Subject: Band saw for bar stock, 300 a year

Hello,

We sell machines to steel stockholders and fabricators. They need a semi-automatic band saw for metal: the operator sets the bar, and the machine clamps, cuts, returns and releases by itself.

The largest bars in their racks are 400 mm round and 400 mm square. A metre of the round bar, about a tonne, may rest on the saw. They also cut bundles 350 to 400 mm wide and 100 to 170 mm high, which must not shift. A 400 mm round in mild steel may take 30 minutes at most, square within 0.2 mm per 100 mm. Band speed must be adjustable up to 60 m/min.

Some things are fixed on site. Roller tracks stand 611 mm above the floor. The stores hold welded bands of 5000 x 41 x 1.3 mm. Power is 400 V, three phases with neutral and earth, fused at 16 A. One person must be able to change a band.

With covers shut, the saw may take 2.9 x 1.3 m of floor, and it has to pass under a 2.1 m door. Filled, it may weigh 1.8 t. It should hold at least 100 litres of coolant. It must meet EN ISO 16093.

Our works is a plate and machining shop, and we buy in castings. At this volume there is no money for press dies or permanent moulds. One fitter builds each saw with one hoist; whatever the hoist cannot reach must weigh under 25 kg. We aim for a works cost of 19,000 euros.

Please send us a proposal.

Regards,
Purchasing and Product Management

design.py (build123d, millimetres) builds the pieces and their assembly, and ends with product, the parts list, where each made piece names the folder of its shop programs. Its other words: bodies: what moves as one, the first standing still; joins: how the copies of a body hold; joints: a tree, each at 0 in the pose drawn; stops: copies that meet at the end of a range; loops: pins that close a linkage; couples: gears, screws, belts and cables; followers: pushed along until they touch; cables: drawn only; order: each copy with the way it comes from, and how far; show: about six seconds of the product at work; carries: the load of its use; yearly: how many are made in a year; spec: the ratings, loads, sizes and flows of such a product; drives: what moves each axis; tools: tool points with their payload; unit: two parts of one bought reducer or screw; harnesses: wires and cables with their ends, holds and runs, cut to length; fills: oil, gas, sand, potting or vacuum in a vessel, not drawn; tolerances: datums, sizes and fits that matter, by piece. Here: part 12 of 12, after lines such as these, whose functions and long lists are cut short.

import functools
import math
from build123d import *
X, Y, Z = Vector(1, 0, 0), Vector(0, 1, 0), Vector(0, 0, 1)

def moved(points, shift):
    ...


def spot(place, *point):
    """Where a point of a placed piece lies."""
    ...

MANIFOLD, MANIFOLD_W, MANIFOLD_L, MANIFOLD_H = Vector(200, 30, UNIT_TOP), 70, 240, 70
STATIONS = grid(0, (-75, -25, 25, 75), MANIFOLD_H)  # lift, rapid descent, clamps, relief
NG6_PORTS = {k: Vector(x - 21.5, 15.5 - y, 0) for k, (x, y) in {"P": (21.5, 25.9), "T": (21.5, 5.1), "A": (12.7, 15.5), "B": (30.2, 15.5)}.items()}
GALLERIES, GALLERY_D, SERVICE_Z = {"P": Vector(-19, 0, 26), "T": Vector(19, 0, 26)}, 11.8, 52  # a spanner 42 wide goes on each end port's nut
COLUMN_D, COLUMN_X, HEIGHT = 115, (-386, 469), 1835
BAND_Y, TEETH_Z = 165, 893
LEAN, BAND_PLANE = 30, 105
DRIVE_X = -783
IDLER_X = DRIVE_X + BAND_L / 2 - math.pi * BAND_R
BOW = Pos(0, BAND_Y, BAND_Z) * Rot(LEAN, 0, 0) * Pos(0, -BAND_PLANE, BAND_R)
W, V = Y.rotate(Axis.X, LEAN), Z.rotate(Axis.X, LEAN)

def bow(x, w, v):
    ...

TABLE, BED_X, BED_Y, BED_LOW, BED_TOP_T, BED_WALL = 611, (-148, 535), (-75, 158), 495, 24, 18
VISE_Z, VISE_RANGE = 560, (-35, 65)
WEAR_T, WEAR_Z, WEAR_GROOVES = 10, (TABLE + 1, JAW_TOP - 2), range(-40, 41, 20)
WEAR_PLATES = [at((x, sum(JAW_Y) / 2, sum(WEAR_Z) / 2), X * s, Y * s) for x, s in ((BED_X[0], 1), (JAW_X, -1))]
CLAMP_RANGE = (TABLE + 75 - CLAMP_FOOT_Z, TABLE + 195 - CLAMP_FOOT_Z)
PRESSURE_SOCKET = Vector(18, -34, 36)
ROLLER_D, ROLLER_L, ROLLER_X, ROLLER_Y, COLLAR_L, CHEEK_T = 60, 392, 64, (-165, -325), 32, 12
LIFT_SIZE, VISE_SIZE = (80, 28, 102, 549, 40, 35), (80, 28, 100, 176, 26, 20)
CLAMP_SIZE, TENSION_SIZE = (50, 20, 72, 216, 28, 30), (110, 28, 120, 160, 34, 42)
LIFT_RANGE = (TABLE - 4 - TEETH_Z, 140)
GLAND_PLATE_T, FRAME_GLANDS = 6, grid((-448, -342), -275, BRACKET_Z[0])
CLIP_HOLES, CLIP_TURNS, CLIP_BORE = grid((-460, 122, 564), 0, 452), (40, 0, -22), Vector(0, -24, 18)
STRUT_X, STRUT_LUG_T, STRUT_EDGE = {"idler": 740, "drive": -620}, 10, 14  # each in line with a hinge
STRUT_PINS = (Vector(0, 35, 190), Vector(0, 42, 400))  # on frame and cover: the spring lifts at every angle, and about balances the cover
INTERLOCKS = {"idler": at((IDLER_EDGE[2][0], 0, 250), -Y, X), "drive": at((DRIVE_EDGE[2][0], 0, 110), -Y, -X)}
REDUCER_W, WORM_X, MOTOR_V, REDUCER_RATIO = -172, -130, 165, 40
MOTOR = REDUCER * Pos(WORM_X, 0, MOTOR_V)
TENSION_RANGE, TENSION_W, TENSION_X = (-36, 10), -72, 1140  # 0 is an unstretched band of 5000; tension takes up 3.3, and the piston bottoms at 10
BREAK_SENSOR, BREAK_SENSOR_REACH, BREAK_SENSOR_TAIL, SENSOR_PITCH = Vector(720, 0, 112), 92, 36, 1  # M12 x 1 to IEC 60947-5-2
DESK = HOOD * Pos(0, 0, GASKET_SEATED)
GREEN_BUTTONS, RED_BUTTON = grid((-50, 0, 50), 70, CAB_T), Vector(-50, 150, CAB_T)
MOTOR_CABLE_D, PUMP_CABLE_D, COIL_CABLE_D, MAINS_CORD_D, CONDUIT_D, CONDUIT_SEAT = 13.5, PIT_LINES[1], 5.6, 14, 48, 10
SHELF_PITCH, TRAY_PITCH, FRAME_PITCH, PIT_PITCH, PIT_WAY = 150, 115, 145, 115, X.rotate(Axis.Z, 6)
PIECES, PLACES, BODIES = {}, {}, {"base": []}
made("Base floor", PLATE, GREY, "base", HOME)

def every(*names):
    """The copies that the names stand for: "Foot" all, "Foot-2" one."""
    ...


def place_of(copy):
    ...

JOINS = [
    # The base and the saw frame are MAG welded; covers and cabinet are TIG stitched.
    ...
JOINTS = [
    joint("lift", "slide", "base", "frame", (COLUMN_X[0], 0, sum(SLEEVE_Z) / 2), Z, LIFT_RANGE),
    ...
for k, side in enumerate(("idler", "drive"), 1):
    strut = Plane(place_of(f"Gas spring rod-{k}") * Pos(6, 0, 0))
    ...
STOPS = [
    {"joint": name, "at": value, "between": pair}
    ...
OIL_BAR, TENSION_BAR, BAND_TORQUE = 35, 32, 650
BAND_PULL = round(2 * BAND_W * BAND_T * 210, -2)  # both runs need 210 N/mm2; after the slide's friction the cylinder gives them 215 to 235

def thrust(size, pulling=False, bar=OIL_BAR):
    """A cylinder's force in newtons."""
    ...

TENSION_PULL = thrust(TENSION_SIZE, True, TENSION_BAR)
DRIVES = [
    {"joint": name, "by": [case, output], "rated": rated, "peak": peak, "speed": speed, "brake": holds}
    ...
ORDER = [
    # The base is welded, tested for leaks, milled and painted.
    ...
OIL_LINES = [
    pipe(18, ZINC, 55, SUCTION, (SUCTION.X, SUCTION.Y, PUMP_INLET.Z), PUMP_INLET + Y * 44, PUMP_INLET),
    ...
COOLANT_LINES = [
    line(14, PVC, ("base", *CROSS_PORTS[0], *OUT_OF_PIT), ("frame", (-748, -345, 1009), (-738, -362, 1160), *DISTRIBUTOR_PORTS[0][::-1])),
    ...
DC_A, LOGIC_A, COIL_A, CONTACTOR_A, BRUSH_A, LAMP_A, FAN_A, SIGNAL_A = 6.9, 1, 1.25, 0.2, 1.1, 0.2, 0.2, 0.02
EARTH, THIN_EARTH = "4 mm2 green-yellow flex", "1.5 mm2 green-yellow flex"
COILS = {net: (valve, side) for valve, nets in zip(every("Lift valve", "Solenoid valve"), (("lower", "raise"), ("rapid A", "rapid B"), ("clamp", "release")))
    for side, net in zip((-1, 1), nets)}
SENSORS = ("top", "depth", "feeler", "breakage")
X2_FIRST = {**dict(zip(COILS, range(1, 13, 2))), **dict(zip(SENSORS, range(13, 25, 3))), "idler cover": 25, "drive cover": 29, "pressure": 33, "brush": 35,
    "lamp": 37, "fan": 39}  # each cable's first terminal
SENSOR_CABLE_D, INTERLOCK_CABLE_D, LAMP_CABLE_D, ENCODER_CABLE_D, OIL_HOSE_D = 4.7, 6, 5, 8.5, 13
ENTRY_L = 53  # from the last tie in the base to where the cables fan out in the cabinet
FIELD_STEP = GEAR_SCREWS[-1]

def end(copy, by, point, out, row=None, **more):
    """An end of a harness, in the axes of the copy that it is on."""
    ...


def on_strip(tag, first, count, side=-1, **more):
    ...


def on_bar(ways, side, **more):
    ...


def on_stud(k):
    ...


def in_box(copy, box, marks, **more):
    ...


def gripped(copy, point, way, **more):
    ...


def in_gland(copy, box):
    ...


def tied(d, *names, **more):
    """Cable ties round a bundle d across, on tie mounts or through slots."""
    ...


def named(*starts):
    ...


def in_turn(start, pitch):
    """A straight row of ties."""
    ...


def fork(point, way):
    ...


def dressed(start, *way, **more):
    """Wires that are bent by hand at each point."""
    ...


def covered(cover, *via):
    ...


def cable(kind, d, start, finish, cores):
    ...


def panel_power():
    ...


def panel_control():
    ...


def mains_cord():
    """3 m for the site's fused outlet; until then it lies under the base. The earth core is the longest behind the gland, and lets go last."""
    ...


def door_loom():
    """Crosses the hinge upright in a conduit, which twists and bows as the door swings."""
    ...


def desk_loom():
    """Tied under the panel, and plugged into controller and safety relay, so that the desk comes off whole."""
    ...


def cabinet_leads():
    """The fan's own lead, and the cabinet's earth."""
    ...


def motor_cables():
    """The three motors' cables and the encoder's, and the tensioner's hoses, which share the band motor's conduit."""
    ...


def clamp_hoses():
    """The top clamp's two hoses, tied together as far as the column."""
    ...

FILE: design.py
def signal_cables():
    """All of 24 V in base and saw frame, and the earths of both."""
    sensor, interlock = ("3x0.34 PUR robot cable", SENSOR_CABLE_D, SIGNAL_A), ("4x0.34 PUR robot cable", INTERLOCK_CABLE_D, SIGNAL_A)
    leads = {  # kind, size, amps, and each core's net, far pin and colour
        **{net: ("2x0.75 PUR cable", COIL_CABLE_D, COIL_A, [(net, 1, "brown"), ("0V", 2, "blue")]) for net in COILS},
        **{net: (*sensor, [("24V logic", 1, "brown"), (net, 4, "black"), ("0V", 3, "blue")]) for net in SENSORS},  # PNP, to IEC 60947-5-2
        **{name: (*interlock, list(zip([f"cover {k}{part}" for k in (1, 2) for part in parts], (11, 12, 21, 22), ("brown", "white", "blue", "black"))))
           for name, parts in (("idler cover", "ab"), ("drive cover", "bc"))},
        "pressure": ("2x0.34 PUR cable", SENSOR_CABLE_D, SIGNAL_A, [("24V logic", 1, "brown"), ("pressure", 4, "black")]),
        "brush": ("2x0.75 PUR robot cable", COIL_CABLE_D, BRUSH_A, [("brush", 1, "brown"), ("0V", 2, "blue")]),
        "lamp": ("2x0.5 PUR robot cable", LAMP_CABLE_D, LAMP_A, [("lamp", 1, "brown"), ("0V", 2, "blue")]),
    }
    firsts = [X2_FIRST[name] for name in ("lower", "rapid B", "top", "feeler", "idler cover", "pressure", "fan")]  # the cables reach X2 in six bunches
    bunches = {f"X2:{a}": on_strip("X2", a, b - a) for a, b in zip(firsts, firsts[1:])}
    shelves, bar = tied(27, *named("signal shelf")), on_bar([11, 12], -1)
    entry = shelves["signal shelf 1"]["at"] + Y * ENTRY_L
    under = {name: Vector(e["at"].X, e["at"].Y, entry.Z - 12) for name, e in bunches.items()}
    glands = {f"{net} gland": in_gland(*coil) for net, coil in COILS.items()}
    between = {net: Vector(MANIFOLD.X, *tuple(glands[f"{net} gland"]["at"])[1:]) for net in COILS}
    return {
        "name": "Signals", "after": FIELD_STEP,
        "ends": {
            **bunches, "PE bar": bar, "base stud": on_stud(1), "frame stud": on_stud(2),
            **{net: in_box(*coil, "12", after=every("Stack screw")[-1]) for net, coil in COILS.items()},  # on the bench
            **{name: end(copy, "lead", (-74, 0, 10), -X) for name, copy in (("top", "Limit switch-1"), ("depth", "Depth switch-1"), ("feeler", "Limit switch-2"))},
            **{f"{side} cover": end(f"Interlock switch-{k}", "lead", (-84, 0, 11), -X) for k, side in enumerate(INTERLOCKS, 1)},
            "breakage": end("Breakage sensor-1", "M12 4", Z * BREAK_SENSOR_TAIL, Z, X), "pressure": end("Pressure switch-1", "M12 4", PRESSURE_SOCKET, -Y, X),
            "brush": end("Brush motor-1", "lead", -Z * 80, -Z), "lamp": end("Work lamp-1", "lead", (0, -12, 15), -Y),
        },
        "holds": {
            "entry": fork(entry, Y), "coils": fork(under["X2:7"] + X * 26, X), **tied(9, "floor 1", "floor 2"),
            **shelves, "bay": fork((510, -344, 399), X), **tied(20, *named("signal tray")), **tied(17, "deck", "deck rib"), **glands,
            **{valve: fork((MANIFOLD.X, place_of(valve).position.Y - ahead, between["clamp"].Z), Y)
               for valve, ahead in zip(every("Lift valve", "Solenoid valve"), (45, 28, 28))},
            **{name: gripped(f"Conduit gland-{k}", Z * 2 * CONDUIT_SEAT, Z) for name, k in (("pit gland", 1), ("frame gland", 3))},
            "frame": fork(FRAME_GLANDS[0] + Z * 32, Z), "spine": fork((-458, -278, 1290), Z.rotate(Axis.Y, -25)),
            **{f"clip {k}": gripped(f"Hose clip-{k}", CLIP_BORE, X) for k in (1, 2, 3)}, **tied(31, "spine end"),
            **tied(14, "gusset"), **tied(11, "throat", "idler rib"), **tied(2 * SENSOR_CABLE_D, "loop", "switch plate"),
            **tied(SENSOR_CABLE_D, "bay wall", "rim", "arm", "feeler cap"), **tied(LAMP_CABLE_D, *named("beam")), **tied(COIL_CABLE_D, *named("cheek", "sleeve")),
            **tied(INTERLOCK_CABLE_D, *named("plate", "trough", "gear")),
        },
        "runs": [
            # In the cabinet
            dressed("entry", (entry.X - 10, under["X2:7"].Y, under["X2:7"].Z), "coils"), *[dressed("coils", under[name], name) for name in ("X2:1", "X2:7")],
            ["entry", 115, "X2:13"], ["entry", 100, "X2:19"], ["entry", 95, "X2:25"], ["entry", 110, "X2:33"],
            dressed("entry", (entry.X, 345, entry.Z - 10), (entry.X + 20, 345, 77), "floor 1"), dressed("floor 1", "floor 2"),
            dressed("floor 2", (bar["at"].X, 345, 77), bar["at"] - Z * 40, "PE bar"),
            # In the base, where spiral wrap keeps the cables off the edges of shelves and tray
            covered("spiral", "entry", ENTRY_L, "signal shelf 1", SHELF_PITCH, "signal shelf 2", 340, "signal shelf 3", SHELF_PITCH, "signal shelf 4", 270,
                (670, -305, 385), (563, -337, 400), "bay", 191, (440, -358, 388), *in_turn("signal tray", TRAY_PITCH), 256, "pit gland"),
            ["signal shelf 2", 230, (670, 50, 130), (590, 20, 135), "base stud"],
            ["signal shelf 2", 333, (740, 75, 175), (850, 50, 300), "bay wall", 200, (870, -90, 336), (890, -110, 345), (908, -100, 375), "rim", 262, (893, -50, 510),
                (865, 50, 505), "pressure"],
            covered("ties", "bay", 191, (430, -285, 396), "deck rib", 210, (240, -225, 410), "deck"),
            dressed("deck", "Lift valve-1"), dressed("Lift valve-1", "Solenoid valve-1"), dressed("Solenoid valve-1", "Solenoid valve-2"),
            *[run for net, (valve, _) in COILS.items() for run in (dressed(valve, between[net], f"{net} gland"), dressed(f"{net} gland", net))],
            covered("conduit 36", "pit gland", 1260, (-540, -335, 412), (-645, -335, 452), (-739, -355, 611), (-715, -405, 814), (-626, -385, 970), (-508, -305, 1080),
                "frame gland"),
            # On the saw frame
            ["frame gland", 52, "frame", 38, "spine"], ["frame", 95, (-466, -268, 1275), "frame stud"],
            covered("conduit 23", "spine", 190, bow(-488, -45, 350), "clip 1", 578, bow(-315, -18, 464), bow(-156, -18, 449), "clip 2", 437,
                bow(449, -18, 455), "clip 3", 270, bow(650, -20, 380), "spine end"),
            ["spine end", 135, bow(722, -50, 200), bow(714, -90, 205), "idler rib", 90, bow(714, -112, 125), "breakage"],
            ["idler rib", 525, bow(745, -118, 95), bow(819, -118, 66), bow(896, -105, 100), bow(939, -85, 150), bow(984, -55, 205), bow(1041, -20, 242), "idler cover"],
            ["frame", 220, (-450, -260, 1284), (-455, -215, 1284), (-460, -180, 1235), *in_turn("plate", FRAME_PITCH), 180, bow(-490, -14, -235),
                (-510, 58, 820), *in_turn("trough", FRAME_PITCH), 195, (-1055, 58, 845), bow(-1030, -12, -234), "gear 1", 146,
                "gear 2", 160, bow(-945, -11, 90), "drive cover"],
            ["frame", 80, (-434, -260, 1282), "gusset", 160, (-350, -262, 1292), (-330, -310, 1270), "loop"],
            covered("ties", "loop", 790, (-295, -326, 1083), (-279, -320, 907), (-266, -308, 710), (-290, -265, 660), (-306, -220, 700), "switch plate"),
            ["switch plate", 70, (-322, -218, 830), "top"], ["switch plate", 50, "depth"],
            covered("ties", "gusset", 300, (-325, -254, 1298), (-280, -268, 1302), (-225, -225, 1296), "throat"),
            ["throat", 288, (-196, 0, 1252), (-160, 85, 1232), "arm", 195, (-120, 185, 1255), (-98, 172, 1325), "feeler cap", 50, "feeler"],
            ["throat", 276, (-203, -30, 1282), (-207, 30, 1278), (-208, 48, 1304), (-207, 62, 1335), "beam 1", 180,
                (-170, 76, 1445), "beam 2", 110, (-10, 58, 1485), "lamp"],
            ["throat", 250, (-240, -50, 1288), (-270, 30, 1268), "cheek 1", 140, "cheek 2", 141, "sleeve", 175,
                (-280, 85, 850), (-275, 140, 845), "brush"],  # slack for the brush's setting
        ],
        "cables": [
            cable(kind, d, f"X2:{max(k for k in firsts if k <= X2_FIRST[name])}", name,
                [(net, k, pin, colour, amps) for k, (net, pin, colour) in enumerate(cores, X2_FIRST[name])]) for name, (kind, d, amps, cores) in leads.items()
        ],
        "wires": [["PE", "PE bar.11", "base stud.1", EARTH], ["PE", "PE bar.12", "frame stud.1", EARTH]],
    }


HARNESSES = [panel_power(), panel_control(), motor_cables(), signal_cables(), mains_cord(), *cabinet_leads(), door_loom(), desk_loom(), clamp_hoses()]

product = {
    "name": "Semi-automatic double column band saw 400",
    "yearly": 300,

    "pieces": PIECES,
    "bodies": BODIES,
    "joins": JOINS,
    "joints": JOINTS,
    "stops": STOPS,
    "loops": [{"between": [f"{side} strut tube", f"{side} cover"], "at": spot(BOW, STRUT_PINS[1] + X * (x + 6)), "axis": X} for side, x in STRUT_X.items()],
    "couples": [
        {"follows": "motor", "drive": "band", "ratio": REDUCER_RATIO, "between": ["Reducer worm-1", "Reducer hub-1"], "unit": True},
        {"follows": "idler", "drive": "band", "between": ["Idler wheel-1", "Drive wheel-1"], "belt": "Band-1"},
    ],
    "followers": [{"joint": "feeler", "between": ["Feeler foot-1", "Bed-1"], "toward": -1}],
    "drives": DRIVES,
    "tools": [
        {"on": "Bed-1", "at": [ROLLER_X, 0, TABLE], "payload_kg": 1000},  # a metre of 400 round bar
        {"on": "Band-1", "at": [ROLLER_X, BAND_Y, TEETH_Z], "payload_kg": 0},
    ],
    "carries": [{"on": ["Bed-1", "Roller-1", "Roller-2"], "newtons": 9800}],
    "fills": [{"in": "Base floor-1", "of": "mineral oil", "litres": 55}, {"in": "Base floor-1", "of": "water", "litres": 120}],  # the water is an emulsion
    "tolerances": {"together": [["Bed", "Square column foot"], ["Bed", "Fixed jaw"]]},  # aligned, bolted, reamed for their dowels, and kept as a set
    "cables": OIL_LINES + COOLANT_LINES,
    "harnesses": HARNESSES,
    "order": ORDER,
    "show": [
        {"move": {"lift": LIFT_RANGE[1], "vise": VISE_RANGE[1], "top clamp": CLAMP_RANGE[1], "tension": TENSION_RANGE[0], "tension lever": 90}, "seconds": 1},
        {"move": {"roller 1": -360, "roller 2": -360, "tension": 0, "tension lever": 0}, "seconds": 0.7},
        {"move": {"vise": VISE_RANGE[0], "top clamp": CLAMP_RANGE[0]}, "seconds": 1},
        {"move": {"lift": LIFT_RANGE[0], "band": 720, "brush": 3600, "oil pump": 3600}, "seconds": 3, "steady": True},
        {"move": {"lift": 0, "vise": 0, "top clamp": 0}, "seconds": 1},
    ],
    "spec": {
        "size": [2450, 1200, HEIGHT],
        "grams": 1498000,
        "volts": 400,
        "watts": 4600,
        "mates": [
            ["Drive shaft-1", "keyed shaft 45"], ["Drive shaft-1", "keyed shaft 70"], ["Drive wheel-1", "keyed hub 70"],
            ["Motor case-1", "IEC 132 B5 motor", MOTOR.position, -V], ["Reducer case-1", "IEC 132 B5 input", MOTOR.position, V], ["Pump plate-1", "IEC 80 base"],
            ["Manifold-1", "NG6 subplate"], ["Manifold-1", "G1/4 port"], ["Drain socket-1", "G1/2 port"],
            ["Roller-1", "housing seat 6205"], ["Control panel-1", "22 hole", spot(DESK, RED_BUTTON), Plane(DESK).z_dir],
        ],
        "work": [
            {"drive": name, "by": "fluid", "out": name, "travel": span[1] - span[0], "newtons": newtons, "rated": rated}
            for name, span, newtons, rated in (
                ("lift", LIFT_RANGE, 6500, thrust(LIFT_SIZE)),  # the saw frame's weight
                ("tension", TENSION_RANGE, BAND_PULL, TENSION_PULL),
                ("vise", VISE_RANGE, 15000, thrust(VISE_SIZE)),
                ("top clamp", CLAMP_RANGE, 5000, thrust(CLAMP_SIZE)),
            )
        ],
        "loads": [
            {"on": "Idler wheel-1", "newtons": TENSION_PULL, "way": -X, "at": bow(IDLER_X, BAND_PLANE, 0)},
            {"on": "Drive wheel-1", "newtons": TENSION_PULL, "way": X, "at": bow(DRIVE_X, BAND_PLANE, 0)},
            {"on": "Wear plate-1", "newtons": thrust(VISE_SIZE), "way": -X, "at": WEAR_PLATES[0].position + X * WEAR_T},
            {"joint": "band", "newton_metres": BAND_TORQUE},
            {"in": "Manifold-1", "bar": OIL_BAR},
        ],
        "flows": [
            {"of": "oil", "bar": OIL_BAR, "in": MANIFOLD + start, "out": MANIFOLD + end, "bore": 5}
            for start, end in (
                *((mouth - Z, GALLERIES[port] + Y * (MANIFOLD_L / 2 - 1)) for port in GALLERIES for mouth in moved(STATIONS[:1], NG6_PORTS[port])),
                *((s + NG6_PORTS[port] - Z, Vector(side * (MANIFOLD_W / 2 - 1), s.Y, SERVICE_Z)) for s in STATIONS[:3:2] for port, side in (("A", -1), ("B", 1))),
            )
        ],
    },
}
